We are a consumer homeware brand and have our products made under contract. For bedrooms and home offices we want a desk fan in the shape of a robot, 40,000 a year.

1. It reads as a robot at a glance: a face with two eyes that light up, and two arms that the user poses by hand and that stay where they are put.
2. It runs on 120 V, 60 Hz from a NEMA 5-15 outlet and draws 25 W at most, eyes included. It has two fan speeds and off.
3. The eyes serve as a night light, with a switch of their own, and also work when the fan is off. They take common E12 night-light lamps, which the user can change with a screwdriver.
4. It sweeps from side to side by itself through at least 60 degrees, 5 to 10 times to and fro a minute. The user can stop the sweep and leave the fan aimed.
5. A hand that turns or blocks it in mid-sweep does no damage. Afterwards it finds its normal range again by itself.
6. It tilts by hand at least 10 degrees back and 3 forward, and stays there. The push on the head that tilts it must not tip it over.
7. With its arms lowered it is at most 370 mm high and 260 mm wide. Its foot fits on 180 mm (width) by 210 mm (depth). It weighs at most 2.2 kg.
8. The head withstands a hand that leans on it with 100 N, or that pushes it backward with 30 N while the foot is held.
9. No opening that leads to the blades is wider than 7 mm.
10. It may run all night unattended. A stalled motor or a hot lamp must not start a fire. It has to pass UL 507.
11. The contract maker assembles it with hand tools, with no soldering on the line.

# The design

**What the brief comes down to**

Three needs pull against each other. The fan must sweep by itself, give way to a hand, and stay tilted, all on a small foot. The heaviest loads are the hand's. A 30 N push at the top of the head, 332 mm up, puts 30 × 277 = 8.3 N m into whatever joins the torso to the foot at 55 mm. The same 30 N at the head's side, 73 mm from the sweep axis, twists the torso with 2.2 N m.

**Where the fan goes**

The blades go in the chest, behind a grille. The other place is the head, but a head round the same blades would be some 160 mm high and put them behind the eyes. The chest is 189 mm wide and 190 high. It takes a 148 mm impeller in a ring with a 3.5 mm tip gap, and leaves about 15 mm a side between the ring and the torso's outer face.

The torso splits upright through the shoulders into a front and a rear shell. A left and right split would cut through the grille. The slats stand at a pitch of 9.6 mm and are 3.6 thick, which leaves gaps of 6 mm.

**25 watts, shared**

Two 4 W lamps leave 17 W for a bought shaded-pole motor, rated at 10 mN m and 2,500 rpm. The impeller should ask about 8 mN m, an estimate still to be tested.

A separate sweep motor would have to take its power from the fan, so the fan's shaft drives the sweep too. A worm on its tail turns a 50-tooth wheel, and a pinion of 10 turns a crank gear of 60: 300 to 1, or 8.3 sweeps a minute at rated speed. Sweeping needs at most about 0.06 N m at the torso. Through 300 to 1 that is well under 1 mN m at the motor, even with poor gear efficiency.

**A sweep that gives way**

A 12 mm crank pulls a 61.5 mm link, whose far end is pinned to a 21 mm arm on a fixed upright stud. The torso so pushes itself through 71 degrees.

If that arm were rigid, a hand's 2.2 N m would put 2,200 / (21 × 0.69) = 150 N into the link at one end of the sweep. A slipping clutch in the gears can't help there, because link and crank are in line and no torque reaches it. So the arm itself slips. A 58 N spring clamps it between two steel faces keyed to the stud. With grease it lets go at 58 × 2 × 8.7 mm × 0.10 to 0.16, or 0.10 to 0.16 N m, and the link never sees more than about 11 N.

A lug on the torso's swivel meets a notched plate at 37.5 degrees each way, 2 degrees past the sweep. If a hand has left the arm askew, the next sweep runs into that stop and slides it straight.

To aim the fan, the user pulls a knob up by 5.5 mm. Two balls leave their grooves in the worm wheel and snap over a land in the gear lid, where they brake the sweep.

**Tilt: stay put, yet don't topple**

The tilting part has its centre about 170 mm above the table and 10 mm behind the sweep axis. With the tilt axis straight under the sweep axis, 12 degrees back would ask 1.7 × 9.81 × 0.038 = 0.63 N m. Moved 18 mm to the rear, the axis lies under the weight in mid-travel, and the worst end asks 0.34 N m, counting the fan's whole mass.

Two 22 mm trunnions are pressed up into saddles by sprung shoes, 45 N each. The saddles are relieved at the crown, so the trunnions wedge and the friction grows. At a coefficient of 0.25 this holds 0.6 to 0.7 N m.

More isn't better. At 0.7 N m, pushing the head forward from full back tilt takes (0.7 + 0.34) / 0.295 = 3.5 N, and the fan tips at about 4.8 N. At 1.1 N m it would tip first. That is also why the foot is 178 mm deep and runs well to the rear.

**The stud and what hangs on it**

The stud is a steel tube, 14 mm outside and 10 inside, moulded 21 mm deep into a glass-filled nylon hip. The 8.3 N m bends it with 8,300 / 194 = 43 MPa at the hip's top. The torso turns on two acetal bushes 41 mm apart in a die-cast zinc swivel; the upper one then carries 30 × 271 / 41 = 200 N. Four screws join the swivel to the rear shell, where two spars, a shelf and webs box in their wells.

**Shells and small parts at 40,000 a year**

The shells need ribs, bosses, slots and screw wells in one piece, so they are injection moulded with 2 mm walls; thermoformed sheet can't give these. Base, torso, shroud, impeller, neck, neck plate and visor are flame-retardant ABS. The head's floor, cover and lenses are flame-retardant polycarbonate, for the lamps' heat, and the cover lets the light through. Hip and gear lid are flame-retardant glass-filled nylon. Gear case, swivel and motor brackets are zinc die castings. Flat steel parts are stamped.

**Arms**

A wave washer draws each arm against a collar 54 mm across with 17 N. At a coefficient of 0.25 the shoulder holds about 0.15 N m. The stretched arm, some 40 g, asks about 0.025. The elbow works the same way.

**Wires through a turning joint**

Four 1.8 mm wires rise through the hollow stud in a nylon sleeve at least 1 mm thick, so the sweep only twists them. Two clamps keep them off the blades. The harness comes ready made: a keyed plug fits the motor, and tinned ends go into push-in or screw terminals. The motor has a 115 °C thermal fuse, and the cord's plug a 2.5 A one. The steel bottom cover is earthed by the longest core.

**Order of assembly, and changing a lamp**

1. Switches, knob and terminal block go into the base, then the hip with its stud, and the caps with springs and shoes.
2. Swivel, stop plate, arm, washer and spring are stacked on the stud and held by one clip; then the sleeve goes in.
3. The motor and gearbox are built as a unit and screwed into the rear shell. The shell is screwed to the swivel, and the link is pinned to the arm.
4. The plug, clamps, impeller, neck plate, arms and shroud follow. Four screws from behind close the torso.
5. Neck, head and lamps come next, then the cord and the bottom cover.

For a new lamp the user takes out two screws on top of the head and lifts the cover.

**Check against the brief**

1. Lit eyes and posable arms: met by layout; the holding torque of the arms is to be tested.
2. 120 V, 25 W, two speeds: 17 + 2 × 4 = 25 W, with nothing to spare for tolerance. The motor has to be wound for less before release; to be measured.
3. Night light: met. The lamps have their own switch and E12 holders.
4. Sweep: 71 degrees for at least 60, met. 8.3 a minute at rated speed, on high; about 7 are expected on low, to be tested. Aiming: by the pull knob; whether the balls' brake holds a tilted torso has to be tested.
5. Blocked sweep: the arm slips at any crank position; the slip torque depends on the grease and is to be tested. At the end stop, though, a hand's 2.2 N m goes through lug, plate and the stud's flats into the hip; their strength must be worked out before release.
6. Tilt: 12 degrees back and 4 forward, for 10 and 3, met. Holding and not tipping are to be tested: friction must stay between about 0.34 and 1.1 N m for years.
7. Size: 332 high and 230 wide, within 370 and 260, met; raised arms reach about 362. The foot is 161 by 182 with the cord's grommet, on 180 by 210, met. Mass is estimated at 1.7 kg, to be weighed.
8. Head loads: the backward push is not met yet; the rest is to be tested. Under 100 N the upright fan tilts to its front stop, and the trunnions settle on their caps. Under 30 N backward it reaches the rear stop, where the short lever puts 30 × 298 / 15 = 600 N on the edge of the base's opening. Spread over the 2 mm wall that is some 12 MPa, but the leaning hip first meets only its upper corner. This is the weakest place. The 7 mm strip behind the opening must bend as well, which those 12 MPa leave out. That puts very roughly 80 MPa into it, about twice what ABS bears, so it needs a deep rib or a thicker wall, still to be sized. The torso should also lean by about 0.6 degrees.
9. Openings: about 6 mm, front and back, under the 7 allowed, met.
10. Fire safety and UL 507: to be tested. The coil's heat at a stall, and the lamps' on the plastics round them, have yet to be worked out. The neck and its plate lie round two insulated wires, the hip round four, the gear lid just behind the coil, the visor and lenses in front of the lamps, and the shroud and the impeller in the fan's own draught. In plain grades these eight could feed a fire, so they are moulded in flame-retardant ones, which cost more. The impeller's balance, the snap of the balls in the lid, the hip's strength and friction, and the lenses' glow have to be tested in these grades.
11. No soldering: met. Hand tools: met. The rotor, the spindle's dowel, the pressed bushes and the staked bearing retainers would need a small bench press, so their suppliers deliver them already pressed or staked into their shaft, gear case, swivel, link and brackets, at a somewhat higher price. What is left for the line is screwed, clipped, snapped or glued.

One more trade-off is the small spur pair. Its contact ratio is 1.45, and falls to about 1.2 with all play taken up, so it may be heard.

design.py (build123d, millimetres) builds the pieces and their assembly, and ends with product, the parts list, where each made piece names the folder of its shop programs. Its other words: bodies: what moves as one, the first standing still; joins: how the copies of a body hold; joints: a tree, each at 0 in the pose drawn; holds_by: the pair that keeps a setting, or hand, or load; flexible: thin and springy; stops: copies that meet at the end of a range; loops: pins that close a linkage; couples: gears, screws, belts and cables; followers: pushed along until they touch; springs: their two ends; cables: drawn only; order: each copy with the way it comes from, and how far; show: about six seconds of the product at work; yearly: how many are made in a year; spec: the ratings, loads, sizes and flows of such a product; drives: what moves each axis; tools: tool points with their payload. Part 1 of 4:

FILE: design.py
"""Robo the Fan: a 120 V desk fan in the shape of a robot, with a sweeping torso, lit eyes and arms that are posed by hand."""

from functools import cache
from math import acos, asin, atan2, cos, degrees, hypot, pi, radians, sin, sqrt, tan

from build123d import *


# Mouldings and their screws
WALL, RIB, DRAFT = 2.0, 1.4, 1.0
BOSS_D, PILOT_D, CLEAR_D = 6.0, 2.3, 3.3  # for 2.9 thread-forming screws
SMALL_PILOT_D, SMALL_CLEAR_D = 1.75, 2.4  # for 2.2 thread-forming screws
BIG_BOSS_D, BIG_PILOT_D = 7.6, 2.8  # for 3.5 thread-forming screws
PC_PILOT_D, SMALL_PC_PILOT_D = 2.45, 1.85  # wider in the head, whose polycarbonate would crack
PEG_D = 3.5
ROTOR_PRESS = 0.03  # interference of the ground seat

# Heights of the axes over the table
TILT_Y, TILT_Z = 18, 34  # under the robot's weight in the middle of the tilt, so that 0.3 N m holds it at either end
FAN_Z = 150
TILT_BACK, TILT_FORWARD = 12, 4

# Base, about the foot of the sweep axis
BASE_HALF, BASE_FRONT, BASE_RIM, BASE_DRAFT = 80.3, -62, 3, 1.5
BASE_REAR, BASE_TOP, HEEL_Y, HEEL_SLOPE = 114, 32, 60, 8
TOE_Y, TOE_Z, TOE_SLOPE = -61.5, 16, 20
PANEL_HALF, PANEL_START, PANEL_END, PANEL_RISE = 33.3, 1, 44, 2
LEGEND_W, LEGEND_L, LEGEND_T, LEGEND_AT = 62, 39, 1.2, (0, 22)
KNOB_AT, KNOB_D, KNOB_SKIRT_D, KNOB_H, KNOB_LIFT, KNOB_STEP, KNOB_FLUTES = (-7.4, 17.5), 18, 20.6, 11.5, 1.5, 42, 20
SLIDER_AT, SLIDER_SIZE, SLIDER_TRAVEL = (24.3, 24.5), (7, 9), 3.5
SLIDER_SCREWS = [(SLIDER_AT[0], SLIDER_AT[1] + s * 13) for s in (-1, 1)]
SWITCH_LUG, LEGEND_PEG = (-9.5, 0), (14, 17.5)  # keep the rotary switch and the plate from turning
KNOB_HUB, KNOB_SCREW_Z, KNOB_SCREW_L, KNOB_FLAT, SWITCH_NECK, SWITCH_EAR = 4.4, 7.2, 6, 1.5, 7.5, 2.5
SPEED_ENTRY, LIGHT_ENTRY = (-15, -6.5), (5, -6.5)  # the x and z of each switch's terminals
TREAD_X, TREAD_W, TREAD_L, TREAD_T, TREAD_RIBS, TREAD_PITCH = 56.7, 27.6, 24.5, 2.2, 9, 2.7
TREAD_SCREW_Y, TREAD_SEAT = -49, 11
WAIST_W, WAIST_FRONT, WAIST_REAR, WAIST_TOP = 82, -22, 44, 49
COVER_T = 0.6
COVER_SCREWS = [(s * 72, y) for s in (-1, 1) for y in (-35, 88)]
FEET = [(s * 70, y) for s in (-1, 1) for y in (-52, 103)]
EARTH_AT, BLOCK_AT, BLOCK_TOP = (-48, 70), (-14, 70), 19
CORD_X, CORD_Z, CORD_D, CORD_GRIP, CORD_HOLE = -30, 13, 5.6, 0.4, (12.7, 11.5)  # the standard double-D hole of a 1/2 inch strain relief
WIRE_D, WIRE_PITCH, WIRE_ENTRY = 1.8, 5, 4  # tinned ends go that deep into push-in terminals

# Hip, about the sweep axis at the tilt's height, and the stud that is moulded into it
HIP_W, HIP_FRONT, HIP_TOP, HIP_SKIRT, HIP_WALL = 30, -15, 21, 12, 3
SOCKET_D, SPOUT_D, SPOUT_BORE, SPOUT_L = 20, 14, 9, 7
TRUNNION_D, TRUNNION_END, SADDLES, SADDLE_T, SADDLE_GAP = 22, 37.5, (18, 26.5, 35), 1.4, 18
KEEPER_X, KEEPER_SPAN, KEEPER_W, KEEPER_T, KEEPER_PLAY = SADDLES[1], 34, 18, 3, 0.2  # the caps under the trunnions
SHOE_D, SHOE_L, SHOE_T = 11.6, 8, 1.8
TILT_SPRING = (1.1, 8, 11, 16)  # wire, outside, fitted, free; 45 N on each shoe hold the tilt with 0.7 N m, and the fan tips at 1.1
STUD_D, STUD_PLAY, STUD_BORE, STUD_FLATS, STUD_CHAMFER = 14, 0.08, 10, 12.4, 0.4
STUD_KEY, STUD_ANCHOR, STUD_GROOVE, STUD_END = 6, 8, (12, 1.35), 2  # flats and a groove lock it in the hip; the upper groove takes a DIN 6799 12 clip
STUD_LEAD = 1  # the chamfer on its top is deeper than the flats, and leads the keyed holes onto them
SHIM = (14.1, 20, 1)  # DIN 988
KEYED_HOLE = (STUD_D + 0.05, STUD_FLATS + 0.1)  # of the stop plate and the keyed washer
AIM_SPRING = (1.6, 18.2, 9.5, 17.5)  # wire, outside, fitted, free; under its 58 N the greased arm slips at 0.10 to 0.16 N m, more than sweeping needs at any tilt
LINER_WALL, LINER_PLAY, LINER_FLANGE, LINER_BARB = 1, 0.2, (13, 2), (0.4, 2.5)  # the sleeve in the stud

# Torso, about the fan's axis in the plane of the seam
TORSO_HALF, TORSO_TOP, TORSO_BOTTOM, TORSO_HIP, TORSO_DRAFT = 93, 98, -90.5, -84.5, 1.2
ROOF_EDGE, ROOF_SLOPE, BROW_AT, BROW_SLOPE, BROW_R = 88.4, 15, (-54, 88), 40, 28
CHEST_Y, CHEST_Z, CHEST_ACROSS, CHEST_UPRIGHT = -55.5, 25, 500, 1200
BAND_W, BAND_OUT, BAND_LIFT = 7, 1.5, 2
STRAP_X, STRAP_Y, STRAP_END, STRAP_SWEEP, STRAP_LIFT, STRAP_LAND = 72, -51, 13, 9, 1.2, 2.2
EPAULETTES = [(66, -34, 0.8), (64, -30, 1.6)]  # outer edge, tip, rise
GRILLE = [(70.2, 78.6), (70.2, 13.4), (82.2, 13.4), (82.2, -40), (57.8, -80.4)]
SLATS, SLAT_TOP, SLAT_PITCH, SLAT_DEPTH = 16, 71.4, 9.6, 4.5
SLAT = [(0.5, -0.9), (0.5, 0.9), (0.85, 1.8), (1.35, 1.8), (SLAT_DEPTH, 0.45), (SLAT_DEPTH, -1.7), (1.35, -1.8), (0.85, -1.8)]  # depth and height; gaps of 6 keep fingers out
GRILLE_RIBS, GRILLE_RIB_T = (-42.6, 0, 42.6), 2.2
BADGE, BADGE_H = [(22.8, 15.6), (14.4, -11.6)], 5.5
BADGE_PEGS = [(-9, -0.5), (9, -0.5)]
BUTTON_X, OVAL_Z, ROUND_Z, BUTTON_D, OVAL_L, BUTTON_H = 82.3, 69, 24.5, 17.8, 26.6, 2.6
TRIM, TRIM_T, TRIM_RIBS, TRIM_PITCH = [(93.8, -33), (93.8, -78.5), (59.5, -78.5)], 1.8, 8, 5
TRIM_SCREW, TRIM_SEAT, TRIM_BACK = (78, -70.5), -36.5, -39.5
SHELL_SCREWS, SHELL_JOINT = [(s * x, z) for s in (-1, 1) for x, z in ((63, 85.5), (83, -54))], -28
WELL_D, DRIVER_D = 6.4, 7
BACK_Y, BACK_SIDE, BACK_UNDER, BACK_OVER = 46, (30, 14), (18, 20), (41, 5)  # each bevel's start and depth
POD_W, POD_TOP, POD_BOTTOM, POD_END = 88, 27, -49, 102  # the gearbox's housing
SPAR_X, SPAR_Y, SHELF_Y, SPAR_T = 43.2, 8, 13, 1.2  # two spars from floor to roof, and a shelf between them, carry the torso on its swivel
VENT_W, VENT_PITCH, VENT_SIDE, VENT_ROWS = 5.8, 8.4, 53.5, [(-90, -50), (-46, -8), (-4, 34), (38, 78)]
VENT_OVER, VENT_UNDER, VENTS_UNDER = (66, 90), (-90, -65), (-36.4, -28, -8.4, 0, 8.4, 28, 36.4)  # the back is shut for 15 mm round the coil and its plug
SHROUD_T, SHROUD_GAP, SHROUD_RING, SHROUD_PLAY = 1.5, 3.5, (-36, -19), 0.4
HARNESS_X, HARNESS_Y, CLAMP_ZS = 37, 4, (-6, 66)
CLAMP_D, CLAMP_T, CLAMP_REACH = 4, 1.2, 9  # a P-clip
CLAMP_SEAT = HARNESS_Y + CLAMP_D / 2 + CLAMP_T
CLAMP_SCREWS, CLAMP_PILOT_L = [(HARNESS_X + CLAMP_REACH, z) for z in CLAMP_ZS], 14

# Swivel: the sweep's bearing
SWIVEL_D, BUSH_D, BUSH_L, BUSH_FLANGE, BUSH_PLAY = 21, 17, 6.5, 1.5, 0.12
STOP_LUG, STOP_ANGLE, STOP_D, STOP_T = (11, 14, 5), 37.5, 27.6, 3  # the lug's from, to and width, and the plate that it meets
SWIVEL_SCREWS, SWIVEL_SEAT = [(s * 18, z) for s in (-1, 1) for z in (-56, -78)], 5

# Motor, along y
STACK_Y, STACK_T, STACK_W, STACK_LOW, STACK_HIGH = 14, 16, 60, -20, 42
ROTOR_D, AIR_GAP = 30, 0.3
ROTOR_HUB, END_RING, END_RING_BORE = 3, 2, 14  # the hubs take the thrust, and stand proud of the cage's end rings
POLE_STEP, POLE_STEP_ARC = 0.9, 45  # the air gap is wider under each pole's leading tip
POLE_NOTCH_D, POLE_NOTCH_AT = 12, (2.5, 22.5)  # notches thin the iron between the poles, so that the flux crosses the rotor
MOTOR_BOLTS, MOUNT_Z, BOLT_LOCK_T = 48, 36, 0.5
COIL_W, COIL_BUILD, LIMB_H = 33.6, 9, 12
COIL_WRAP = 0.4  # three layers of tape
PLUG_AT, PLUG_SIZE, PLUG_DEPTH, PLUG_BARB = (25.4, 47.6), (15, 7, 16), 8, 0.4  # a three-way RAST 5 plug in the bobbin's socket
SHADING_AT, SHADING_SPAN = (12, -15.7), 4.8  # each ring's middle, and the iron that it encloses
BRIDGE_Z, BRIDGE_TOP, CUP_D, CUP_TOP, HUB_TOP, HUB_D, LUG_D = 3.6, 5.6, 24.6, 12.4, 16, 13, 9
SLEEVE_D, SLEEVE_Z, SLEEVE_L, SLEEVE_BAND, FELT_D, FELT_T = 11, 4.4, 8.4, (10.6, 4.4), 18, 5  # a spherical bush, which aligns itself
FELT_SEAT = SLEEVE_Z + (SLEEVE_L + SLEEVE_BAND[1]) / 2 + 0.2
RETAINER_D, RETAINER_Z, RETAINER_T, FINGERS, FINGER_W, FINGER_TIP = 21, 5.1, 0.2, 6, 2, 4.1  # drawn flat; its fingers bend 0.3 and press with 12 N
STAKES, STAKE_W, STAKE_LAP, STAKE_T = 4, 2.5, 0.7, 0.5
SHAFT_D, SHAFT_PLAY, SHAFT_FRONT, SHAFT_REAR, SHAFT_CHAMFER, SHAFT_FLAT, FLAT_END = 5, 0.04, -45, 75, 0.4, 2, -35
FAN_D, FAN_Y, FAN_DEPTH, FAN_HUB_D, FAN_SEAT, BLADES, BLADE_ARC = 148, -42, 25, 40, 14, 3, 60
GROOVE_D, GROOVE_W, GROOVE_Y = 3.2, 0.65, FAN_Y - 0.25  # for a DIN 6799 3.2 clip

# Sweep gears: 50 to 1 by the worm, then 6 to 1
WORM_MODULE, WORM_PITCH_D, WHEEL_TEETH, WHEEL_BACKLASH, WORM_TURNS, GEAR_Y = 0.5, 4, 50, 0.1, 11, 66
SPUR_MODULE, PINION_TEETH, GEAR_TEETH, PINION_SHIFT, FACE_W = 0.6, 10, 60, 0.4, 4  # contact ratio 1.45, and 1.2 with all play taken up
HELIX = degrees(asin(WORM_MODULE / WORM_PITCH_D))  # the worm's lead angle, and the wheel's helix; both right-handed
WORM_LEAD, WORM_DEPTH = pi * WORM_MODULE / cos(radians(HELIX)), 2.25 * WORM_MODULE
WHEEL_PITCH_D = WHEEL_TEETH * WORM_LEAD / pi
WORM_START = GEAR_Y - WORM_TURNS // 2 * WORM_LEAD
WORM_RELIEF = (WORM_START - 1.5, WORM_START + 0.5)
SPINDLE_X = (WORM_PITCH_D + WHEEL_PITCH_D) / 2
CRANK_X = SPINDLE_X - SPUR_MODULE * (PINION_TEETH + GEAR_TEETH) / 2
SWEEP_RATIO = WHEEL_TEETH * GEAR_TEETH // PINION_TEETH
CASE_W, CASE_FRONT, CASE_REAR, CASE_TOP, CASE_FLOOR, CASE_WALL = 63, 44, 88, 9, -19, 1.5
LID_SCREWS, LID_T, TONGUE = [(s * 34, GEAR_Y) for s in (-1, 1)], 1.6, (14, 9, 2)
LID_PINS, LID_PIN_D, LID_SLOT_L = [(x, y + 6) for x, y in LID_SCREWS], 2.5, 3.6  # the pin far from the spindle stands in a slot
WHEEL_HALF, WHEEL_HUB_D, GROOVE_FLANK = 2.5, 14.6, 55  # flanks so steep that the fixed arm slips before the balls do
SPINDLE_D, JOURNAL_PLAY, PINION_LOW, SPINDLE_TOP, SPINDLE_KEY, PULL = 8, 0.12, -17, 21, (6.6, 5.2, 4), 5.5
SPINDLE_COLLAR = (10, 1.2)  # it stops the pull under the wheel
PINION_TOP = -WHEEL_HALF - PULL - SPINDLE_COLLAR[1]
BALL_D, BALL_OUT, BALL_Z, CLUTCH_SPRING = 3, 3.15, 1, (0.35, 2.9, 4.3, 5.8)  # wire, outside, fitted, free
BALL_LIFT = BALL_OUT + BALL_D / 2 - SPINDLE_D / 2
DETENT_Z, LAND_L, DETENT_RAMPS, DETENT_DEPTH = WHEEL_HALF + 0.2, 0.7, (20, 25), 0.4  # in the lid; 6 N pull the balls over its land
DOWEL_D, DOWEL_L, DOWEL_Z = 2.5, 18, -22
GEAR_Z, GEAR_SHAFT_D, GEAR_FLATS, CRANK_Z, CRANK_SOCKET, CRANK_H = -13.5, 7, 5.2, -27, 3.6, 7.5
GEAR_NECK_D, GEAR_LAND = 8, 3
THROW, LINK_L, ARM_L, LINK_T, ARM_T, EYE_D = 12, 61.5, 21, 1.5, 2, 10
EYE_BUSH_D, EYE_FLANGE, LINK_W = 7.5, 0.8, 12.5
PIN_D, PIN_PLAY, PIN_SHOULDER, PIN_HEAD, PIN_SLOT = 5.5, 0.14, 2.7, (9, 2.2), (1.2, 1.1)
PIN_M, PIN_BLANK, PIN_THREAD, PIN_RUNOUT = 4, 3.54, 8, 1.1  # a rolled M4
PULL_KNOB_D, PULL_STEM_D, PULL_KNOB_L, PULL_SEAT = 16, 10, 21, 7
LINK_Z = CRANK_Z - CRANK_H - 0.1 - EYE_FLANGE - LINK_T
ARM_Z = LINK_Z - EYE_FLANGE - 0.1 - ARM_T
STOP_Z = ARM_Z - STOP_T
AIM_Z = ARM_Z + ARM_T + SHIM[2]
CLIP_Z = AIM_Z + AIM_SPRING[2] + SHIM[2]
STUD_L = FAN_Z + CLIP_Z + STUD_GROOVE[1] + STUD_END - TILT_Z
SWIVEL_LOW, SWIVEL_HIGH = TILT_Z + HIP_TOP + SHIM[2] + BUSH_FLANGE - FAN_Z, STOP_Z - 0.5 - BUSH_FLANGE
KEEPER_Z = TILT_Z - TRUNNION_D / 2 - KEEPER_PLAY

# The four-bar linkage, with the torso in the middle of its sweep of 71 degrees
CENTRES = hypot(CRANK_X, GEAR_Y)
ARM_ENDS = [degrees(acos((CENTRES**2 + ARM_L**2 - (LINK_L + s * THROW) ** 2) / (2 * CENTRES * ARM_L))) for s in (-1, 1)]
ARM_ANGLE = degrees(atan2(GEAR_Y, CRANK_X)) + sum(ARM_ENDS) / 2
SWEEP = (ARM_ENDS[1] - ARM_ENDS[0]) / 2
ARM_PIN = Vector(ARM_L, 0).rotate(Axis.Z, ARM_ANGLE)
REACH = ARM_PIN - Vector(CRANK_X, GEAR_Y)
CRANK_ANGLE = degrees(atan2(REACH.Y, REACH.X) - acos((REACH.length**2 + THROW**2 - LINK_L**2) / (2 * REACH.length * THROW)))
CRANK_PIN = Vector(CRANK_X, GEAR_Y) + Vector(THROW, 0).rotate(Axis.Z, CRANK_ANGLE)
LINK_ANGLE = degrees(atan2((ARM_PIN - CRANK_PIN).Y, (ARM_PIN - CRANK_PIN).X))

# Neck, about the middle of the torso's top
NECK_STEPS = [(82, 86, 1.6), (66, 81, 4.2), (58, 62, 11), (52, 54, 18), (46, 46, 25)]  # width, depth, top
NECK_SCREWS, NECK_BOSS_D, NECK_WIRE_D, NECK_GRIP, NECK_JOINT = [(-14, 0), (14, 0)], 7, 8, WALL + 0.2, 10
NECK_PLATE_W, NECK_PLATE_L, NECK_PLATE_T = 44, 20, 3
NECK_DRAW = 0.5  # the plate's bosses stand that far short of the neck's; the screws close the gap, and so clamp the torso's top

# Head, about the middle of the cover's rim
HEAD_Z, HEAD_LEAN = 280.5, 4
HEAD_HALF, HEAD_FRONT, HEAD_BOW, HEAD_REAR, HEAD_DRAFT = 73.2, -54.5, 2.2, 50, 1
HEAD_CREST, HEAD_ARCH, HEAD_CORNER, HEAD_EDGE = 51.5, 190, 6.5, 4
TOP_SCREWS, TOP_WELL_D, TOP_SEAT = [(-61.7, 6), (61.7, 6)], 7.2, 47
SHADE_X, SHADE_LOW = 54.5, 24
EYE_X, EYE_Z, EYE_D_OUT, EYE_BORE, EYE_PROUD = 35, 18.7, 34.4, 31.4, 9.6
VISOR_W, VISOR_H, VISOR_Y, VISOR_T, VISOR_RIM, VISOR_BOW = 121.2, 39.8, -58.2, 1.7, 4.4, 2
VISOR_SCREW_X, VISOR_RIB, VISOR_RIBS = 55.5, (30, 4.4, 1.8), (-9.2, -1.2, 6.8)
LENS_D, LENS_T = 33.6, 1.3
EAR_AT, EAR, EAR_T, EAR_DISC = (-3.5, 25.5), [(16, 17), (25, 0), (16, -17)], 5, (29, 2.5)
EAR_PEGS = [(-9, 0), (9, 0)]
FLOOR_Z, SUMP_W, HOLDER_Y, HOLDER_D, HOLDER_NECK = 0.5, 51, 16, 17, 14

# Arms: x along the arm, z outward from the inner face of the web
SHOULDER_Z, UPPER_X, WEB_T, RIM_T, ARM_HALF = 63.5, 108, 2.3, 2, 20.5
DISC_D, UPPER_L, UPPER_RIM, ELBOW_GAP = 64, 60.5, (-5, 4.4), 18.5
FORE_RIM, FORE_HEEL, FORE_FLANGE, WRIST = (-4.2, 6.1), 17, 21.5, 52
HAND_START, HAND_END, HAND_RAKE, HAND_HALF, JAW_HALF, JAW_ROOT = 56, 86, 6, 24.5, 5.2, 60
COLLAR_D, COLLAR_RIBS, COLLAR_PITCH = 54, 8, 1.5
COLLAR_NECK, COLLAR_FLATS, COLLAR_GRIP, COLLAR_IN, JOURNAL_D = 16, 13, 3.7, 5.7, 8
CAP_D, CAP_TOP, ELBOW_HOLE_D = 38, 10.3, 4.8
ELBOW_PAD, ELBOW_PAD_W, ELBOW_PAD_L, ELBOW_D, ELBOW_SEAT, ELBOW_FLOOR = 0.8, 33, 62, 10, 1.9, 3.1
UPPER_PAD, UPPER_PAD_W = 0.9, 30
WAVE_BORE, WAVE_D, WAVE_SPIGOT = 16, 21.5, (15.6, 0.5)  # the spigot centres the washer, and keeps it from being flattened
WAVE_T, WAVE_GAP, WAVE_BITE, WAVES = 0.2, 0.8, 0.1, 3  # drawn that far into both faces
POSE = {1: (12.5, 8), -1: (18.5, 18)}  # each side's droop at the shoulder and at the elbow
COLLAR_X = TORSO_HALF + BAND_OUT
ELBOW_LAP = WEB_T + ELBOW_PAD
ELBOW_FACE = ELBOW_LAP + WEB_T + UPPER_PAD
ELBOW_SWING = int(180 - 2 * degrees(atan2(ARM_HALF, ELBOW_GAP)))

TORSO = Pos(0, 0, FAN_Z)
NECK = Pos(0, 0, FAN_Z + TORSO_TOP)
HEAD = Pos(0, 0, HEAD_Z) * Rot(-HEAD_LEAN, 0, 0)
TOE = Plane((0, TOE_Y, TOE_Z), x_dir=(1, 0, 0), z_dir=(0, -sin(radians(TOE_SLOPE)), cos(radians(TOE_SLOPE))))
PANEL = TOE.offset(PANEL_RISE)
NECK_SEAT = Plane(HEAD.inverse() * NECK * Pos(0, 0, NECK_STEPS[-1][2]))
SIDES = (-1, 1)
KEEPER_SCREWS = [(s * KEEPER_X, TILT_Y + t * KEEPER_SPAN / 2) for s in SIDES for t in SIDES]
CUT, KEEP = Mode.SUBTRACT, Mode.INTERSECT


# ---------------------------------------------------------------- sketches and features


def level(z):
    """The plane z; it looks up."""
    return Plane.XY.offset(z)


def across(y):
    """The plane y, with x and z as its axes; it looks forward."""
    return Plane.XZ.offset(-y)


def along(x):
    """The plane x, with y and z as its axes; it looks toward +x."""
    return Plane.YZ.offset(x)


def slope(angle):
    return tan(radians(angle))


def both(points):
    """A symmetric outline from its right half."""
    return [*points, *[(-x, y) for x, y in reversed(points)]]


def pair(x, y=0):
    return [(-x, y), (x, y)]


def circles(plane, d, spots=((0, 0),), bore=0):
    with BuildSketch(plane) as sketch:
        with Locations(*spots):
            Circle(d / 2)
            if bore:
                Circle(bore / 2, mode=CUT)
    return sketch.sketch


def bars(plane, w, h, spots=((0, 0),), r=0):
    with BuildSketch(plane) as sketch:
        with Locations(*spots):
            RectangleRounded(w, h, r) if r else Rectangle(w, h)
    return sketch.sketch


def ovals(plane, length, w, spots=((0, 0),), turn=0):
    with BuildSketch(plane) as sketch:
        with Locations(*spots):
            SlotOverall(length, w, rotation=turn)
    return sketch.sketch


def figure(plane, points, r=0, grow=0):
    with BuildSketch(plane) as sketch:
        Polygon(*points, align=None)
        if grow:
            offset(amount=grow, kind=Kind.INTERSECTION)
        if r:
            fillet(sketch.vertices(), r)
    return sketch.sketch


def flatted(plane, d, flats, spots=((0, 0),), turn=0):
    """A round with two flats, which look along y."""
    with BuildSketch(plane) as sketch:
        with Locations(*spots):
            Circle(d / 2)
            Rectangle(2 * d, flats, rotation=turn, mode=KEEP)
    return sketch.sketch


def squared(plane, d, flats):
    """A round with four flats."""
    with BuildSketch(plane) as sketch:
        Circle(d / 2)
        Rectangle(flats, flats, mode=KEEP)
    return sketch.sketch


def dee(plane, d, flat, side=1):
    """A round with one flat, so far from its middle toward that side of x."""
    with BuildSketch(plane) as sketch:
        Circle(d / 2)
        with Locations((side * (flat + d), 0)):
            Rectangle(2 * d, 2 * d, mode=CUT)
    return sketch.sketch


def lever(plane, d_hub, d_eye, length):
    """Two rounds joined by their tangents, along x."""
    lean = degrees(acos((d_hub - d_eye) / 2 / length))
    a, b = Vector(d_hub / 2, 0).rotate(Axis.Z, lean), Vector(length, 0) + Vector(d_eye / 2, 0).rotate(Axis.Z, lean)
    with BuildSketch(plane) as sketch:
        with BuildLine():
            Line(a, b)
            ThreePointArc(b, (length + d_eye / 2, 0), (b.X, -b.Y))
            Line((b.X, -b.Y), (a.X, -a.Y))
            ThreePointArc((a.X, -a.Y), (-d_hub / 2, 0), a)
        make_face()
    return sketch.sketch


def teeth(plane, count, module, shift=0.0, backlash=0.1, addendum=1.0, turn=0.0):
    """Involute teeth of 20 degrees; one points along x before the turn."""
    pitch = module * count / 2
    base, tip, root = pitch * cos(radians(20)), pitch + module * (addendum + shift), pitch - module * (1.25 - shift)
    involute = lambda r: tan(a := acos(min(base / r, 1))) - a
    half = lambda r: degrees((module * (pi / 2 + 2 * shift * slope(20)) - backlash) / (2 * pitch) + involute(pitch) - involute(r))
    foot = max(base, root)
    with BuildSketch(plane) as sketch:
        with BuildLine():
            for k in range(count):
                flank = lambda r, side, k=k: Vector(r, 0).rotate(Axis.Z, turn + 360 * k / count + side * half(r))
                for side in SIDES:
                    ThreePointArc(flank(foot, side), flank((foot + tip) / 2, side), flank(tip, side))
                    if root < foot:
                        Line(flank(root, side), flank(foot, side))
                Line(flank(tip, -1), flank(tip, 1))
                Line(flank(root, 1), flank(root, -1, k + 1))
        make_face()
    return sketch.sketch


def drafted(sketch, depth, draft=DRAFT, mode=Mode.ADD):
    """Extrudes a sketch with draft: its walls lean in on the way, or out if the draft is negative."""
    solids = []
    for face in sketch.faces():
        way = face.normal_at() * (1 if depth > 0 else -1)
        solid = Solid.extrude(face, way * abs(depth))
        walls = [f for f in solid.faces() if abs(f.normal_at().dot(way)) < 0.5]
        solids.append(solid.draft(walls, Plane(face.center(), z_dir=way), draft))
    add(solids, mode=mode)


def pilots(plane, spots, depth, d=PILOT_D):
    """Cored holes for thread-forming screws, of that size half way along the screw."""
    drafted(circles(plane, d + 0.1, spots), depth, 0.55, CUT)


def turned(points, mode=Mode.ADD):
    """Revolves a profile of (radius, z) about z."""
    revolve(figure(Plane.XZ, points), Axis.Z, mode=mode)


def trimmed(plane):
    """Cuts away what lies on the side that the plane looks to."""
    extrude(bars(plane, 800, 800), 400, mode=CUT)


def rim_edges(part, z, radius):
    """The round edges of that radius at that height."""
    return [e for e in part.edges().filter_by(GeomType.CIRCLE) if abs(e.arc_center.Z - z) < 1e-4 and abs(e.radius - radius) < 0.05]


# ---------------------------------------------------------------- torso


def torso_outline(inset=0.0, lift=0.0, out=0.0):
    """The torso's section at the seam: sloping shoulders, a flat top for the neck, a bowed bottom."""
    half, top, drop = TORSO_HALF + out - inset, TORSO_TOP - inset, inset / cos(radians(ROOF_SLOPE)) - lift
    edge = ROOF_EDGE + (TORSO_HALF - half) * slope(ROOF_SLOPE) - drop
    flat, hip = half - (top - edge) / slope(ROOF_SLOPE), TORSO_HIP + inset - out
    with BuildSketch(across(0)) as sketch:
        with BuildLine():
            Polyline(*both([(half, hip), (half, edge), (flat, top)]))
            ThreePointArc((-half, hip), (0, TORSO_BOTTOM + inset - out), (half, hip))
        make_face()
        fillet(sketch.vertices().group_by(Axis.Y)[0], 6 - inset)
        fillet(sketch.vertices().group_by(Axis.Y)[-2], max(3 - inset, 1.6))
    return sketch.sketch


@cache
def chest(depth=0.0):
    """All that lies behind the chest's face, which bows both ways, from that depth under it."""
    half, sag = 110, CHEST_ACROSS - sqrt((CHEST_ACROSS - depth) ** 2 - 110**2)
    spine = Axis((0, CHEST_Y + CHEST_UPRIGHT, CHEST_Z), (1, 0, 0))
    with BuildSketch(level(CHEST_Z)) as plan:
        with BuildLine():
            ThreePointArc((-half, CHEST_Y + sag), (0, CHEST_Y + depth), (half, CHEST_Y + sag))
            Polyline((half, CHEST_Y + sag), (half, 30), (-half, 30), (-half, CHEST_Y + sag))
        make_face()
    with BuildPart() as body:
        revolve(plan.sketch.rotate(spine, -7), spine, 14)
    return body.part


def strap_face(side):
    """The front of a shoulder strap, at its buttons."""
    y = STRAP_Y + (BUTTON_X - STRAP_X) * slope(STRAP_SWEEP)
    return Plane((side * BUTTON_X, y, 0), z_dir=(side * sin(radians(STRAP_SWEEP)), -cos(radians(STRAP_SWEEP)), 0))


def brow(inset):
    """The torso from the side: a slope rises from the chest and arches into the top."""
    (y, z), crest = BROW_AT, TORSO_TOP - 0.8
    with BuildSketch(along(0)) as sketch:
        Polygon((y - 20, -120), (20, -120), (20, TORSO_TOP + 0.6), (y + (crest - z) / slope(BROW_SLOPE), crest), (y - 20, z - 20 * slope(BROW_SLOPE)), align=None)
        fillet(sketch.vertices().sort_by(Axis.Y)[-2], BROW_R)
        if inset:
            offset(amount=-inset, kind=Kind.INTERSECTION)
    return sketch.sketch


@cache
def front_skin(inset=0.0):
    """The front shell as a solid, so far under its surface."""
    with BuildPart() as strap:
        drafted(torso_outline(inset, STRAP_LIFT), 60, TORSO_DRAFT)
        trimmed(Plane((TORSO_HALF - STRAP_LAND - inset, 0, 0), z_dir=(1, -slope(DRAFT / 2), 0)))  # a narrow land runs along its outer edge
        drafted(torso_outline(inset), 60, TORSO_DRAFT)
        drafted(bars(across(1), 60, 120, [(STRAP_X + inset + 30, STRAP_END + inset + 60)]), 62, mode=KEEP)
        trimmed(strap_face(1).offset(-inset))
    with BuildPart() as skin:
        drafted(torso_outline(inset), 60, TORSO_DRAFT)
        add(chest(inset), mode=KEEP)
        extrude(brow(inset), 120, both=True, mode=KEEP)
        add([strap.part, strap.part.mirror(Plane.YZ)])
    return skin.part


def seam_notches(mode=CUT):
    """The openings that the shells share: shoulders, neck and swivel."""
    for side in SIDES:
        extrude(flatted(along(side * (COLLAR_X - 6)), COLLAR_NECK + 0.3, COLLAR_FLATS + 0.2, [(0, SHOULDER_Z)]), side * 10, mode=mode)
    extrude(ovals(level(TORSO_TOP - 6), 2 * NECK_SCREWS[1][0] + NECK_BOSS_D + 0.4, NECK_BOSS_D + 0.4), 10, mode=mode)
    extrude(ovals(level(TORSO_TOP - 6), DRIVER_D + 6, DRIVER_D, [(3 - ARM_L, 0)]), 10, mode=mode)  # lets a driver down to the link's pin
    extrude(circles(level(TORSO_BOTTOM + 6), SWIVEL_D + 0.4), -12, mode=mode)


def slat(z):
    """One slat of the grille, bowed with the chest; it is thickest at the mould's parting."""
    y = CHEST_Y + CHEST_UPRIGHT - sqrt(CHEST_UPRIGHT**2 - (z - CHEST_Z) ** 2)
    spine = Axis((0, y + CHEST_ACROSS, 0), (0, 0, 1))
    revolve(figure(along(0), [(y + depth, z + height) for depth, height in SLAT]).rotate(spine, -10), spine, 20)


@cache
def make_front_shell():
    behind = -38
    with BuildPart() as grille:
        drafted(figure(across(CHEST_Y - 1), both(GRILLE), grow=RIB + 0.3), CHEST_Y - behind)
        add(chest(1), mode=KEEP)
        add(chest(SLAT_DEPTH + 2), mode=CUT)
    with BuildPart() as slats:
        for k in range(SLATS):
            slat(SLAT_TOP - k * SLAT_PITCH)
        extrude(figure(across(behind), both(GRILLE), grow=0.6), 30, mode=KEEP)
    with BuildPart() as ribs:
        drafted(bars(across(CHEST_Y - 1), GRILLE_RIB_T, 170, [(x, 0) for x in GRILLE_RIBS]), CHEST_Y - behind)
        extrude(figure(across(behind), both(GRILLE), grow=0.4), 30, mode=KEEP)
        add(chest(0.3), mode=KEEP)
        add(chest(SLAT_DEPTH + 1.5), mode=CUT)
    with BuildPart() as bosses:
        drafted(circles(across(SHELL_JOINT - SHROUD_T), BOSS_D, SHELL_SCREWS), 26, -DRAFT)
        drafted(circles(across(TRIM_SEAT + WALL), BOSS_D + 3.4, pair(*TRIM_SCREW)), 14, -DRAFT)
        drafted(circles(across(STRAP_Y + 7), PEG_D + 3, pair(BUTTON_X, OVAL_Z) + pair(BUTTON_X, ROUND_Z)), 8, -DRAFT)
        add(front_skin(1), mode=KEEP)
    with BuildPart() as band:
        drafted(torso_outline(0, BAND_LIFT, BAND_OUT), BAND_W, TORSO_DRAFT)
        for x, tip, rise in EPAULETTES:
            with BuildPart(mode=Mode.PRIVATE) as step:
                drafted(torso_outline(0, rise), -tip + 1, TORSO_DRAFT)
                extrude(figure(level(ROOF_EDGE), both([(x + 0.8, 0), (x, tip), (x - 16, tip + 17)])), 20, mode=KEEP)
            add(step.part)
    with BuildPart() as lip:  # enters the rear shell
        extrude(torso_outline(WALL + 0.3, BAND_LIFT, BAND_OUT), -2.5)
        extrude(torso_outline(WALL), -2.5, mode=CUT)
        trimmed(level(SHOULDER_Z - 16))
    with BuildPart() as shell:
        add([front_skin(), band.part])
        add(front_skin(WALL), mode=CUT)
        add([grille.part, bosses.part, lip.part])
        drafted(figure(across(behind), both(GRILLE), r=1.5), 22, mode=CUT)
        add(slats.part)
        add(ribs.part)
        extrude(figure(across(CHEST_Y), both(BADGE), grow=-1), -WALL - 0.4)  # the badge's seat
        extrude(circles(across(CHEST_Y), PEG_D + 0.1, BADGE_PEGS), -4, mode=CUT)
        for x, z in SHELL_SCREWS:
            pilots(across(SHELL_JOINT - SHROUD_T), [(x, z)], 16.5 if z > 0 else 13.5)
        drafted(circles(across(TRIM_SEAT), BOSS_D + 0.2, pair(*TRIM_SCREW)), 14, -DRAFT, CUT)
        extrude(circles(across(TRIM_SEAT), CLEAR_D, pair(*TRIM_SCREW)), -WALL, mode=CUT)
        extrude(circles(across(STRAP_Y + 7), PEG_D + 0.1, pair(BUTTON_X, OVAL_Z) + pair(BUTTON_X, ROUND_Z)), 10, mode=CUT)
        seam_notches()
    return shell.part


def back_bevels(inset):
    """Cuts the back and its four bevels."""
    trimmed(Plane((0, BACK_Y - inset, 0), z_dir=(0, 1, 0)))
    for (start, depth), edge in ((BACK_SIDE, Vector(COLLAR_X, 0, 0)), (BACK_SIDE, Vector(-COLLAR_X, 0, 0)), (BACK_UNDER, Vector(0, 0, TORSO_BOTTOM - BAND_OUT)), (BACK_OVER, Vector(0, 0, TORSO_TOP))):
        trimmed(Plane(edge + Vector(0, start, 0), z_dir=edge.normalized() * (BACK_Y - start) + Vector(0, depth, 0)).offset(-inset))


@cache
def rear_skin(inset=0.0):
    """The rear shell as a solid, so far under its surface"""
    with BuildPart() as skin:
        drafted(torso_outline(inset, BAND_LIFT, BAND_OUT), -BACK_Y - 1, TORSO_DRAFT)
        back_bevels(inset)
        drafted(bars(across(BACK_Y - 6), POD_W - 2 * inset, POD_TOP - POD_BOTTOM - 2 * inset, [(0, (POD_TOP + POD_BOTTOM) / 2)], 14 - inset), BACK_Y - 6 - POD_END + inset, 1.5)
        fillet(skin.edges().group_by(Axis.Y)[-1], 5 - inset)
    return skin.part


def screw_wells(grow=0.0, mode=Mode.ADD):
    """The wells through which the shell screws and the swivel's screws go in from behind."""
    for spots, seat in ((SHELL_SCREWS, SHELL_JOINT), (SWIVEL_SCREWS, SWIVEL_SEAT)):
        drafted(circles(across(seat + WALL - grow), WELL_D + 1.6 * grow, spots), seat - BACK_Y - 2, -0.6, mode)


def clamp_cores(grow=0.0):
    """The harness clamps' long bosses are cored out from behind"""
    floor = CLAMP_SEAT + CLAMP_PILOT_L + WALL - grow
    drafted(circles(across(floor), BOSS_D - 2.6 + grow, CLAMP_SCREWS), floor - BACK_Y - 2, -0.6, CUT)


def vents():
    """Each intake slot of the back as (x, bottom, top); with the pod's they are as open as the grille."""
    slots = [(k * VENT_PITCH, *VENT_OVER) for k in range(-4, 5)] + [(x, *VENT_UNDER) for x in VENTS_UNDER]
    for x in [side * (VENT_SIDE + k * VENT_PITCH) for side in SIDES for k in range(5)]:
        for low, high in VENT_ROWS:
            wells = [z for u, z in SHELL_SCREWS if abs(x - u) < 9.5 and low < z < high]
            slots.append((x, low, min([high, *[z - 8 for z in wells]])))
    floor = lambda x: TORSO_BOTTOM + (TORSO_HIP - TORSO_BOTTOM) * (x / TORSO_HALF) ** 2 + 3
    return [(x, max(low, floor(x)), high) for x, low, high in slots]


def pod_vents():
    """The slots in the pod's end as (x, bottom, top): shorter in its corners, and under the gear case's tongue."""
    low, high = POD_BOTTOM + 7, POD_TOP - 7
    ends = {0: (low, 2), 1: (low, 2), 4: (low + 6, high - 6)}
    return [(k * VENT_PITCH, *ends.get(abs(k), (low, high))) for k in range(-4, 5)]


@cache
def make_rear_shell():
    inner, stack_rear, ledge = BACK_Y - WALL, STACK_Y + STACK_T, TORSO_TOP - NECK_GRIP - NECK_PLATE_T - 0.3
    tongue_at, shelf, web_x = [(0, CASE_TOP - TONGUE[2] / 2)], POD_BOTTOM + 0.8, SWIVEL_SCREWS[2][0]
    with BuildPart() as frame:  # spars, shelf and webs box the swivel's wells in with the floor
        drafted(bars(across(SPAR_Y), SPAR_T, 200, pair(SPAR_X)), -BACK_Y, -0.5)
        drafted(bars(across(SHELF_Y), 2 * SPAR_X, SPAR_T, [(0, shelf)]), -BACK_Y, -0.5)
        drafted(bars(across(SHELF_Y + 0.5), SPAR_T, 50, pair(web_x, shelf - 25)), -BACK_Y, -0.5)
        trimmed(Plane((0, BACK_Y - 1, 0), z_dir=(0, 1, 0)))
        add(rear_skin(1), mode=KEEP)
    with BuildPart() as inside:
        screw_wells(WALL)
        drafted(bars(across(3), 5.5, 1.2, [(x + side * 7.2, z) for side in SIDES for x, z in SHELL_SCREWS if z < 0 < side * x]), -BACK_Y, -0.5)  # tie the lower wells to the walls
        drafted(circles(across(stack_rear), BIG_BOSS_D, pair(MOTOR_BOLTS / 2, MOUNT_Z)), -BACK_Y, -DRAFT)
        drafted(circles(across(CLAMP_SEAT), BOSS_D, CLAMP_SCREWS), -BACK_Y, -0.6)
        pads = [(side * (COLLAR_X - COLLAR_GRIP + 1.5), SHOULDER_Z + s * (COLLAR_FLATS / 2 + 2)) for side in SIDES for s in SIDES]
        drafted(bars(across(0), 2.6, RIB, pads), -BACK_Y, -0.5)  # the collars' flanges bear on these
        for side in SIDES:  # rails for the neck plate
            drafted(figure(across(DRIVER_D / 2 + 1), [(side * (NECK_PLATE_W / 2 + u), ledge + v) for u, v in ((0.4, 4), (1.6, 4), (1.6, -1.2), (-2.5, -1.2), (-2.5, 0), (0.4, 0))][::side]), -BACK_Y, -0.5)
        back_bevels(1)
        trimmed(Plane((0, 0, TORSO_TOP - 1), z_dir=(0, slope(TORSO_DRAFT), 1)))
    with BuildPart() as shell:
        add(rear_skin())
        add(rear_skin(WALL), mode=CUT)
        for x, low, high in vents():
            start = BACK_UNDER[0] - 2 if low < POD_BOTTOM else BACK_SIDE[0] - 4
            drafted(bars(across(start), VENT_W + 0.4, high - low, [(x, (low + high) / 2)]), start - BACK_Y - 1, mode=CUT)
        for x, low, high in pod_vents():
            extrude(ovals(across(POD_END - 4), high - low, VENT_W, [(x, (low + high) / 2)], 90), -5, mode=CUT)
        add([frame.part, inside.part])
        drafted(bars(across(CASE_REAR + 3), TONGUE[0] + 3.4, TONGUE[2] + 3.2, tongue_at), CASE_REAR + 4 - POD_END, -DRAFT)
        drafted(bars(across(CASE_REAR + 3), TONGUE[0] + 0.6, TONGUE[2] + 0.4, tongue_at), CASE_REAR + 3 + WALL - POD_END, 0.6, CUT)
        screw_wells(mode=CUT)
        extrude(circles(across(SHELL_JOINT), CLEAR_D, SHELL_SCREWS), -3, mode=CUT)
        extrude(circles(across(SWIVEL_SEAT), CLEAR_D, SWIVEL_SCREWS), -3, mode=CUT)
        pilots(across(stack_rear), pair(MOTOR_BOLTS / 2, MOUNT_Z), stack_rear - inner, BIG_PILOT_D)
        pilots(across(CLAMP_SEAT), CLAMP_SCREWS, -CLAMP_PILOT_L)
        clamp_cores()
        extrude(circles(level(POD_TOP - 6), PULL_STEM_D + 1, [(SPINDLE_X, GEAR_Y)]), 8, mode=CUT)
        seam_notches()
    return shell.part


def make_shroud():
    """A venturi ring round the blades, in a wall that parts suction from pressure; the shell screws clamp it"""
    (front, rear), face, r = SHROUD_RING, SHELL_JOINT - SHROUD_T, FAN_D / 2 + SHROUD_GAP
    inset, cup = WALL + SHROUD_PLAY - face * slope(TORSO_DRAFT), WELL_D + 1.6 * WALL + 0.3
    ring = [(r, SHELL_JOINT), (r + 0.3, rear - 3), (r + 0.9, rear), (r + 1.4, rear), (r + 1.7, SHELL_JOINT), (r + 1.7, face), (r + 1.5, front), (r + 0.3, front)]
    with BuildPart() as shroud:
        extrude(Pos(0, SHELL_JOINT, 0) * torso_outline(inset), SHROUD_T)
        extrude(circles(across(SHELL_JOINT), 2 * r + 2), SHROUD_T, mode=CUT)
        revolve(figure(level(0), ring), Axis.Y)
        drafted(circles(across(SHELL_JOINT), cup + 2.2, SHELL_SCREWS), -2)  # cups that sit on the rear shell's wells
        drafted(circles(across(SHELL_JOINT), cup, SHELL_SCREWS), -2, -6, CUT)
        extrude(circles(across(SHELL_JOINT), CLEAR_D, SHELL_SCREWS), SHROUD_T, mode=CUT)
    return shroud.part


def make_badge():
    with BuildPart() as badge:
        drafted(figure(level(0), both(BADGE), r=1.5), BADGE_H, 2)
        drafted(figure(level(0), both(BADGE), r=0.8, grow=-1.6), BADGE_H - 2.2, 2, CUT)
        extrude(figure(level(BADGE_H), both(BADGE), r=0.8, grow=-2.2), -0.5, mode=CUT)  # takes the foil
        drafted(circles(level(-3), PEG_D - 0.1, BADGE_PEGS), BADGE_H + 1.5, -0.6)
    return badge.part


def chest_button(sketch):
    """A button whose face follows the strap, on a peg along the shell's pull."""
    with BuildPart() as plate:
        drafted(sketch, BUTTON_H, 10)
        fillet(plate.edges().group_by(Axis.Z)[-1], 1.5)
    with BuildPart() as button:
        add(plate.part, rotation=(0, STRAP_SWEEP, 0))
        extrude(circles(level(1), PEG_D), -6)
        chamfer(button.edges().group_by(Axis.Z)[0], 0.4)
    return button.part


def make_oval_button():
    return chest_button(ovals(level(0), OVAL_L, BUTTON_D, turn=90))


def make_round_button():
    return chest_button(circles(level(0), BUTTON_D))


@cache
def make_right_trim():
    (x, top), (_, low), (tip, _) = TRIM
    with BuildPart() as ribs:
        drafted(bars(across(TRIM_BACK + 2), 80, TRIM_PITCH - 0.6, [(x - 20, low + 3 + k * TRIM_PITCH) for k in range(TRIM_RIBS)]), 16, 3)
        add(chest(-TRIM_T - 0.7), mode=KEEP)
        add(chest(-TRIM_T))
    with BuildPart() as trim:
        drafted(figure(across(TRIM_BACK), TRIM, r=1), 14)
        add(ribs.part, mode=KEEP)
        add(front_skin(), mode=CUT)
        with BuildPart(mode=Mode.PRIVATE) as boss:
            drafted(circles(across(TRIM_SEAT), BOSS_D, [TRIM_SCREW]), 14, -DRAFT)
            add(chest(-1), mode=KEEP)
        add(boss.part)
        pilots(across(TRIM_SEAT), [TRIM_SCREW], 8.3)
    return trim.part


def make_left_trim():
    with BuildPart() as trim:
        add(mirror(make_right_trim(), Plane.YZ, mode=Mode.PRIVATE))
    return trim.part


# ---------------------------------------------------------------- neck and head


@cache
def neck_steps(inset=0.0):
    with BuildPart() as steps:
        for w, depth, top in NECK_STEPS:
            drafted(bars(level(top - inset), w - 2 * inset, depth - 2 * inset, r=max(2.5 - inset, 0.8)), -top - 3, -2)
    return steps.part


def torso_roof():
    """The torso's top from the side: it falls both ways from the seam by the shells' draft."""
    drop = 70 * slope(TORSO_DRAFT)
    return figure(along(0), [(-70, -drop), (0, 0), (70, -drop), (70, -30), (-70, -30)])


def make_neck():
    top = NECK_STEPS[-1][2]
    with BuildPart() as neck:
        add(neck_steps())
        add(neck_steps(1.6), mode=CUT)
        extrude(torso_roof(), 60, both=True, mode=CUT)
        drafted(circles(level(NECK_JOINT), NECK_BOSS_D - 0.4, NECK_SCREWS), top - NECK_JOINT - 1, -0.6)
        extrude(circles(level(top), NECK_WIRE_D + 3), 1.8)  # pilots the head's floor
        extrude(circles(level(top + 2), NECK_WIRE_D), -4, mode=CUT)
        drafted(circles(level(top), CLEAR_D, NECK_SCREWS), NECK_JOINT - top, -0.55, CUT)
    return neck.part


def make_neck_plate():
    """It lies under the torso's top, and the screws from the head's floor draw the neck down to it"""
    top = NECK_GRIP + NECK_JOINT - NECK_DRAW
    with BuildPart() as plate:
        extrude(bars(level(0), NECK_PLATE_W, NECK_PLATE_L, r=2), -NECK_PLATE_T)
        chamfer(plate.faces().sort_by(Axis.Z)[-1].edges(), 0.6)
        drafted(circles(level(0), NECK_BOSS_D, NECK_SCREWS), top, 0.6)
        extrude(circles(level(0), NECK_WIRE_D), -NECK_PLATE_T, mode=CUT)
        pilots(level(top), NECK_SCREWS, -top)
    return plate.part


def head_plan(z=0.0, inset=0.0):
    half, front, rear = HEAD_HALF - inset, HEAD_FRONT + inset, HEAD_REAR - inset
    with BuildSketch(level(z)) as sketch:
        with BuildLine():
            Polyline(*both([(half, front + HEAD_BOW), (half, rear)]))
            ThreePointArc((-half, front + HEAD_BOW), (0, front), (half, front + HEAD_BOW))
        make_face()
        fillet(sketch.vertices(), HEAD_CORNER - inset)
    return sketch.sketch


@cache
def head_skin(inset=0.0):
    """The head cover as a solid, so far under its surface."""
    with BuildPart() as skin:
        drafted(head_plan(0, inset), HEAD_CREST + 2, HEAD_DRAFT)
        extrude(circles(along(0), 2 * (HEAD_ARCH - inset), [(0, HEAD_CREST - HEAD_ARCH)]), 100, both=True, mode=KEEP)
        fillet(skin.faces().sort_by(Axis.Z)[-1].edges(), HEAD_EDGE - inset)
    return skin.part

def make_head_cover():
    seat = VISOR_Y + VISOR_T
    ear_holes = [(EAR_AT[0] + y, EAR_AT[1] + z) for y, z in EAR_PEGS]
    with BuildPart() as inside:
        drafted(bars(level(SHADE_LOW), 1.05, 120, [*pair(SHADE_X), (0, 50)]), 30, -0.5)  # shade the corners and part the lamps
        drafted(bars(level(EYE_Z + HOLDER_D / 2 + 0.5), 1.1, 12, pair(EYE_X, HOLDER_Y + 10)), 30, -0.5)  # keep the holders down
        drafted(circles(level(TOP_SEAT - WALL), TOP_WELL_D + 3, TOP_SCREWS), 8, -DRAFT)
        add(head_skin(1), mode=KEEP)
    with BuildPart() as cover:
        add(head_skin())
        drafted(circles(across(seat + LENS_T), LENS_D, pair(EYE_X, EYE_Z)), -3.5, -DRAFT)
        drafted(circles(across(seat), SMALL_PC_PILOT_D + 2.7, pair(VISOR_SCREW_X, EYE_Z)), -5, -DRAFT)
        add(head_skin(WALL), mode=CUT)
        add(inside.part)
        drafted(circles(across(seat), EYE_BORE - 2.4, pair(EYE_X, EYE_Z)), -7, mode=CUT)
        extrude(circles(across(seat), SMALL_PC_PILOT_D, pair(VISOR_SCREW_X, EYE_Z)), -7, mode=CUT)
        drafted(circles(level(TOP_SEAT), TOP_WELL_D, TOP_SCREWS), 8, -2, CUT)
        extrude(circles(level(TOP_SEAT), CLEAR_D, TOP_SCREWS), -3, mode=CUT)
        for side in SIDES:
            extrude(circles(along(side * (HEAD_HALF - 4)), PEG_D + 0.1, ear_holes), side * 5, mode=CUT)
    return cover.part


def sump(inset=0.0):
    """The hollow under the head's floor, whose bottom lies level on the neck."""
    with BuildPart() as body:
        drafted(bars(level(FLOOR_Z + WALL), SUMP_W - 2 * inset, SUMP_W - 2 * inset, r=7 - inset), -16, 8)
        trimmed(NECK_SEAT.offset(inset).reverse())
    return body.part


def make_head_floor():
    top, post = FLOOR_Z + WALL, TOP_SEAT - WALL
    seats = [tuple(NECK_SEAT.from_local_coords((x, y, WALL / 2)))[:2] for x, y in [(0, 0), *NECK_SCREWS]]
    with BuildPart() as brackets:  # the lamp holders slide into them on their flats
        drafted(bars(level(EYE_Z + 9), 42, 1.3, pair(EYE_X - 4, HOLDER_Y)), -EYE_Z - 24, -0.5)
        extrude(flatted(across(HOLDER_Y - 2), HOLDER_D + 0.2, HOLDER_NECK + 0.2, pair(EYE_X, EYE_Z), 90), -4, mode=CUT)
        drafted(bars(level(EYE_Z), HOLDER_NECK + 0.2, 4, pair(EYE_X, HOLDER_Y)), 10, -2, CUT)
        drafted(bars(level(top + 6), 42, 1.3, pair(TOP_SCREWS[1][0] - 22.5, TOP_SCREWS[1][1])), -24, -0.5)  # ribs that carry the posts
    with BuildPart() as feet:
        add(brackets.part)
        add(sump(1), mode=KEEP)
    with BuildPart() as floor:
        drafted(head_plan(FLOOR_Z, WALL + 0.25), 4.5, HEAD_DRAFT)
        drafted(head_plan(top, WALL + 1.9), 3, -DRAFT, CUT)
        drafted(circles(level(post), BOSS_D + 0.6, TOP_SCREWS), top - post - 0.5, -2.5)
        add(sump())
        add(sump(WALL), mode=CUT)
        add(split(brackets.part, level(top - 0.5), mode=Mode.PRIVATE))
        add(feet.part)
        drafted(circles(level(FLOOR_Z), BOSS_D + 0.8, TOP_SCREWS), post - 11, 2.4, CUT)
        pilots(level(post), TOP_SCREWS, -12, PC_PILOT_D)
        extrude(circles(level(0), NECK_WIRE_D + 3.5, seats[:1]), -12, mode=CUT)
        extrude(circles(level(0), CLEAR_D, seats[1:]), -12, mode=CUT)
        extrude(ovals(level(0), 12, 2.5, [(s * (x + 20), y) for s in SIDES for x in range(0, 36, 6) for y in (-38, 38)], 90), 3, mode=CUT)  # vents
    return floor.part


def make_visor():
    """About the middle of its floor's face."""
    rim = lambda y: bars(across(y), VISOR_W, VISOR_H, r=2)
    pocket = lambda y: bars(across(y), VISOR_W - 3.2, VISOR_H - 3.2, r=0.8)
    bow = (VISOR_W / 2) ** 2 / (2 * VISOR_BOW)
    with BuildPart() as visor:
        drafted(rim(0), VISOR_RIM + 1, 2)
        drafted(rim(0), -9, DRAFT)
        extrude(circles(level(0), 2 * bow, [(0, bow - VISOR_RIM)]), VISOR_H, both=True, mode=KEEP)
        drafted(pocket(0), VISOR_RIM + 1, -2, CUT)
        drafted(pocket(VISOR_T), -9, -DRAFT, CUT)
        drafted(Pos(0, -VISOR_Y, -EYE_Z) * head_plan(-3, -3 * slope(HEAD_DRAFT)), HEAD_CREST, HEAD_DRAFT, CUT)  # lies on the head's face
        drafted(circles(across(0), EYE_D_OUT, pair(EYE_X)), EYE_PROUD, 0.6)
        drafted(circles(across(VISOR_T), EYE_BORE, pair(EYE_X)), EYE_PROUD + VISOR_T, 0.6, CUT)
        drafted(ovals(across(0), *VISOR_RIB[:2], [(0, z) for z in VISOR_RIBS]), VISOR_RIB[2], 8)
        extrude(circles(across(0), SMALL_CLEAR_D, pair(VISOR_SCREW_X)), -VISOR_T, mode=CUT)
    return visor.part


def make_lens():
    """A cup that lines the eye's barrel, with a domed window at its bottom."""
    r, mouth, window = EYE_BORE / 2 - 0.1, LENS_T + VISOR_T + EYE_PROUD - 0.4, 2.2
    with BuildPart() as lens:
        with BuildSketch(Plane.XZ):
            with BuildLine():
                Polyline((r - 1.6, 0), (LENS_D / 2, 0), (LENS_D / 2, LENS_T), (r, LENS_T), (r - 0.15, mouth), (r - 1.2, mouth), (r - 1.35, window))
                TangentArc((0, window + 1.2), (r - 1.35, window), tangent=(1, 0))
                Line((0, window + 1.2), (0, window - 0.3))
                TangentArc((0, window - 0.3), (r - 1.8, window - 1.5), tangent=(1, 0))
                Line((r - 1.8, window - 1.5), (r - 1.6, 0))
            make_face()
        revolve(axis=Axis.Z)
    return lens.part


def make_ear():
    """x along the head's side, y up, z outward."""
    with BuildPart() as ear:
        drafted(figure(level(-1), both(EAR), r=2), EAR_T + 1, 3)
        drafted(circles(level(EAR_T), EAR_DISC[0]), EAR_DISC[1], 10)
        drafted(figure(level(-1), both(EAR), r=1, grow=-1.8), EAR_T - 0.8, 3, CUT)
        drafted(circles(level(EAR_T - 2), EAR_DISC[0] - 3.4), EAR_DISC[1] + 0.2, 10, CUT)
        trimmed(Plane((0, 0, 0), z_dir=(0, -sin(radians(HEAD_DRAFT)), -cos(radians(HEAD_DRAFT)))))
        drafted(circles(level(-3), PEG_D - 0.05, EAR_PEGS), EAR_T + EAR_DISC[1] + 2, -0.6)
    return ear.part


# ---------------------------------------------------------------- arms


@cache
def make_shoulder_collar():
    """z outward from the torso's side, x forward. The arm turns in its hub and rubs on its rim."""
    r, length, foot, end = COLLAR_D / 2, UPPER_X - COLLAR_X, 0.2, -COLLAR_IN - WAVE_SPIGOT[1]
    ribs = [p for k in range(COLLAR_RIBS) for z in [1 + k * COLLAR_PITCH] for p in ((r, z), (r, z + 0.6), (r - 0.6, z + 0.9), (r - 0.6, z + 1.2))]
    with BuildPart() as collar:
        turned([(0, foot), (r - 0.6, foot), (r - 0.6, 0.8), *ribs[:-3], (r, length), (r - 2.3, length), (r - 2.6, 2.6), (6.5, 2.6), (6.3, length - 0.5), (0, length - 0.5)])
        for side in SIDES:
            trimmed(Plane((0, 0, foot), z_dir=(0, side * slope(DRAFT), -1)))
        extrude(flatted(level(1), COLLAR_NECK, COLLAR_FLATS), -COLLAR_GRIP - 1)
        turned([(0, -COLLAR_GRIP), (COLLAR_NECK / 2, -COLLAR_GRIP), (COLLAR_NECK / 2 + 3, -COLLAR_GRIP - 0.2), (COLLAR_NECK / 2 + 3, -COLLAR_IN), (0, -COLLAR_IN)])
        extrude(circles(level(-COLLAR_IN), WAVE_SPIGOT[0]), -WAVE_SPIGOT[1])
        turned([(0, end), (JOURNAL_D / 2 + 0.1, end), (JOURNAL_D / 2 + 0.29, length - 1), (JOURNAL_D / 2 + 0.8, length - 0.5), (0, length - 0.5)], CUT)
    return collar.part


def upper_outline(z, inset=0.0):
    with BuildSketch(level(z)) as sketch:
        Circle(DISC_D / 2 - inset)
        with Locations((UPPER_L / 2, 0)):
            SlotCenterToCenter(UPPER_L, 2 * (ARM_HALF - inset))
    return sketch.sketch


def fore_outline(z, inset=0.0):
    """The forearm and its forked hand, whose upper jaw is the longer."""
    half, hand, jaw, heel, shift = ARM_HALF - inset, HAND_HALF - inset, JAW_HALF + inset, ARM_HALF - FORE_HEEL, inset * slope(22.5)
    end = lambda y: (HAND_END - inset + y * slope(HAND_RAKE), y)
    with BuildSketch(level(z)) as sketch:
        with BuildLine():
            for s in SIDES:
                Polyline((heel, s * half), (WRIST + shift, s * half), (HAND_START + shift, s * hand), end(s * hand), end(s * jaw), (JAW_ROOT + JAW_HALF, s * jaw))
            ThreePointArc((heel, half), (heel - half, 0), (heel, -half))
            ThreePointArc((JAW_ROOT + JAW_HALF, jaw), (JAW_ROOT - inset, 0), (JAW_ROOT + JAW_HALF, -jaw))
        make_face()
        fillet([v for v in sketch.vertices() if v.X > WRIST + 2 and abs(v.Y) > hand - 0.1], 4.5 - inset)
        fillet([v for v in sketch.vertices() if v.X > HAND_END - 5 and abs(v.Y) < jaw + 0.1], 2.6 - inset)
    return sketch.sketch


def arm_rim(outline, reach, keep):
    """The flange round an arm's web, drafted both ways from the parting, as far as the plane keep."""
    with BuildPart() as rim:
        for depth in (reach[0] - WEB_T, reach[1] - WEB_T):
            drafted(outline(WEB_T), depth)
            drafted(outline(WEB_T, RIM_T), depth, -DRAFT, CUT)
        for depth in (-10, 10):
            trimmed(Plane((keep.origin.X, 0, WEB_T), z_dir=keep.z_dir + Vector(0, 0, depth / 10 * slope(DRAFT))))
    return rim.part


@cache
def make_upper_arm():
    journal = UPPER_X - COLLAR_X + COLLAR_IN + WAVE_GAP
    with BuildPart() as arm:
        drafted(upper_outline(WEB_T), -WEB_T)
        add(arm_rim(upper_outline, UPPER_RIM, Plane((UPPER_L - ELBOW_GAP, 0, 0), z_dir=(1, 0, 0))))
        drafted(circles(level(WEB_T), DISC_D, bore=DISC_D - 2 * RIM_T), UPPER_RIM[1] - WEB_T)
        drafted(circles(level(-journal), JOURNAL_D), journal, -0.55)
        drafted(ovals(level(WEB_T), UPPER_L + UPPER_PAD_W, UPPER_PAD_W, [(UPPER_L / 2, 0)]), UPPER_PAD, 45)  # carries the web past the flanges' ends
        extrude(circles(level(WEB_T + UPPER_PAD), WAVE_SPIGOT[0], [(UPPER_L, 0)]), WAVE_SPIGOT[1])
        chamfer(rim_edges(arm, -journal, JOURNAL_D / 2), 0.4)
        pilots(level(-journal), [(0, 0)], journal, BIG_PILOT_D)
        extrude(circles(level(0), ELBOW_D + 0.25, [(UPPER_L, 0)]), WEB_T + UPPER_PAD + WAVE_SPIGOT[1], mode=CUT)
        chamfer(rim_edges(arm, 0, ELBOW_D / 2 + 0.125), 0.3)
    return arm.part
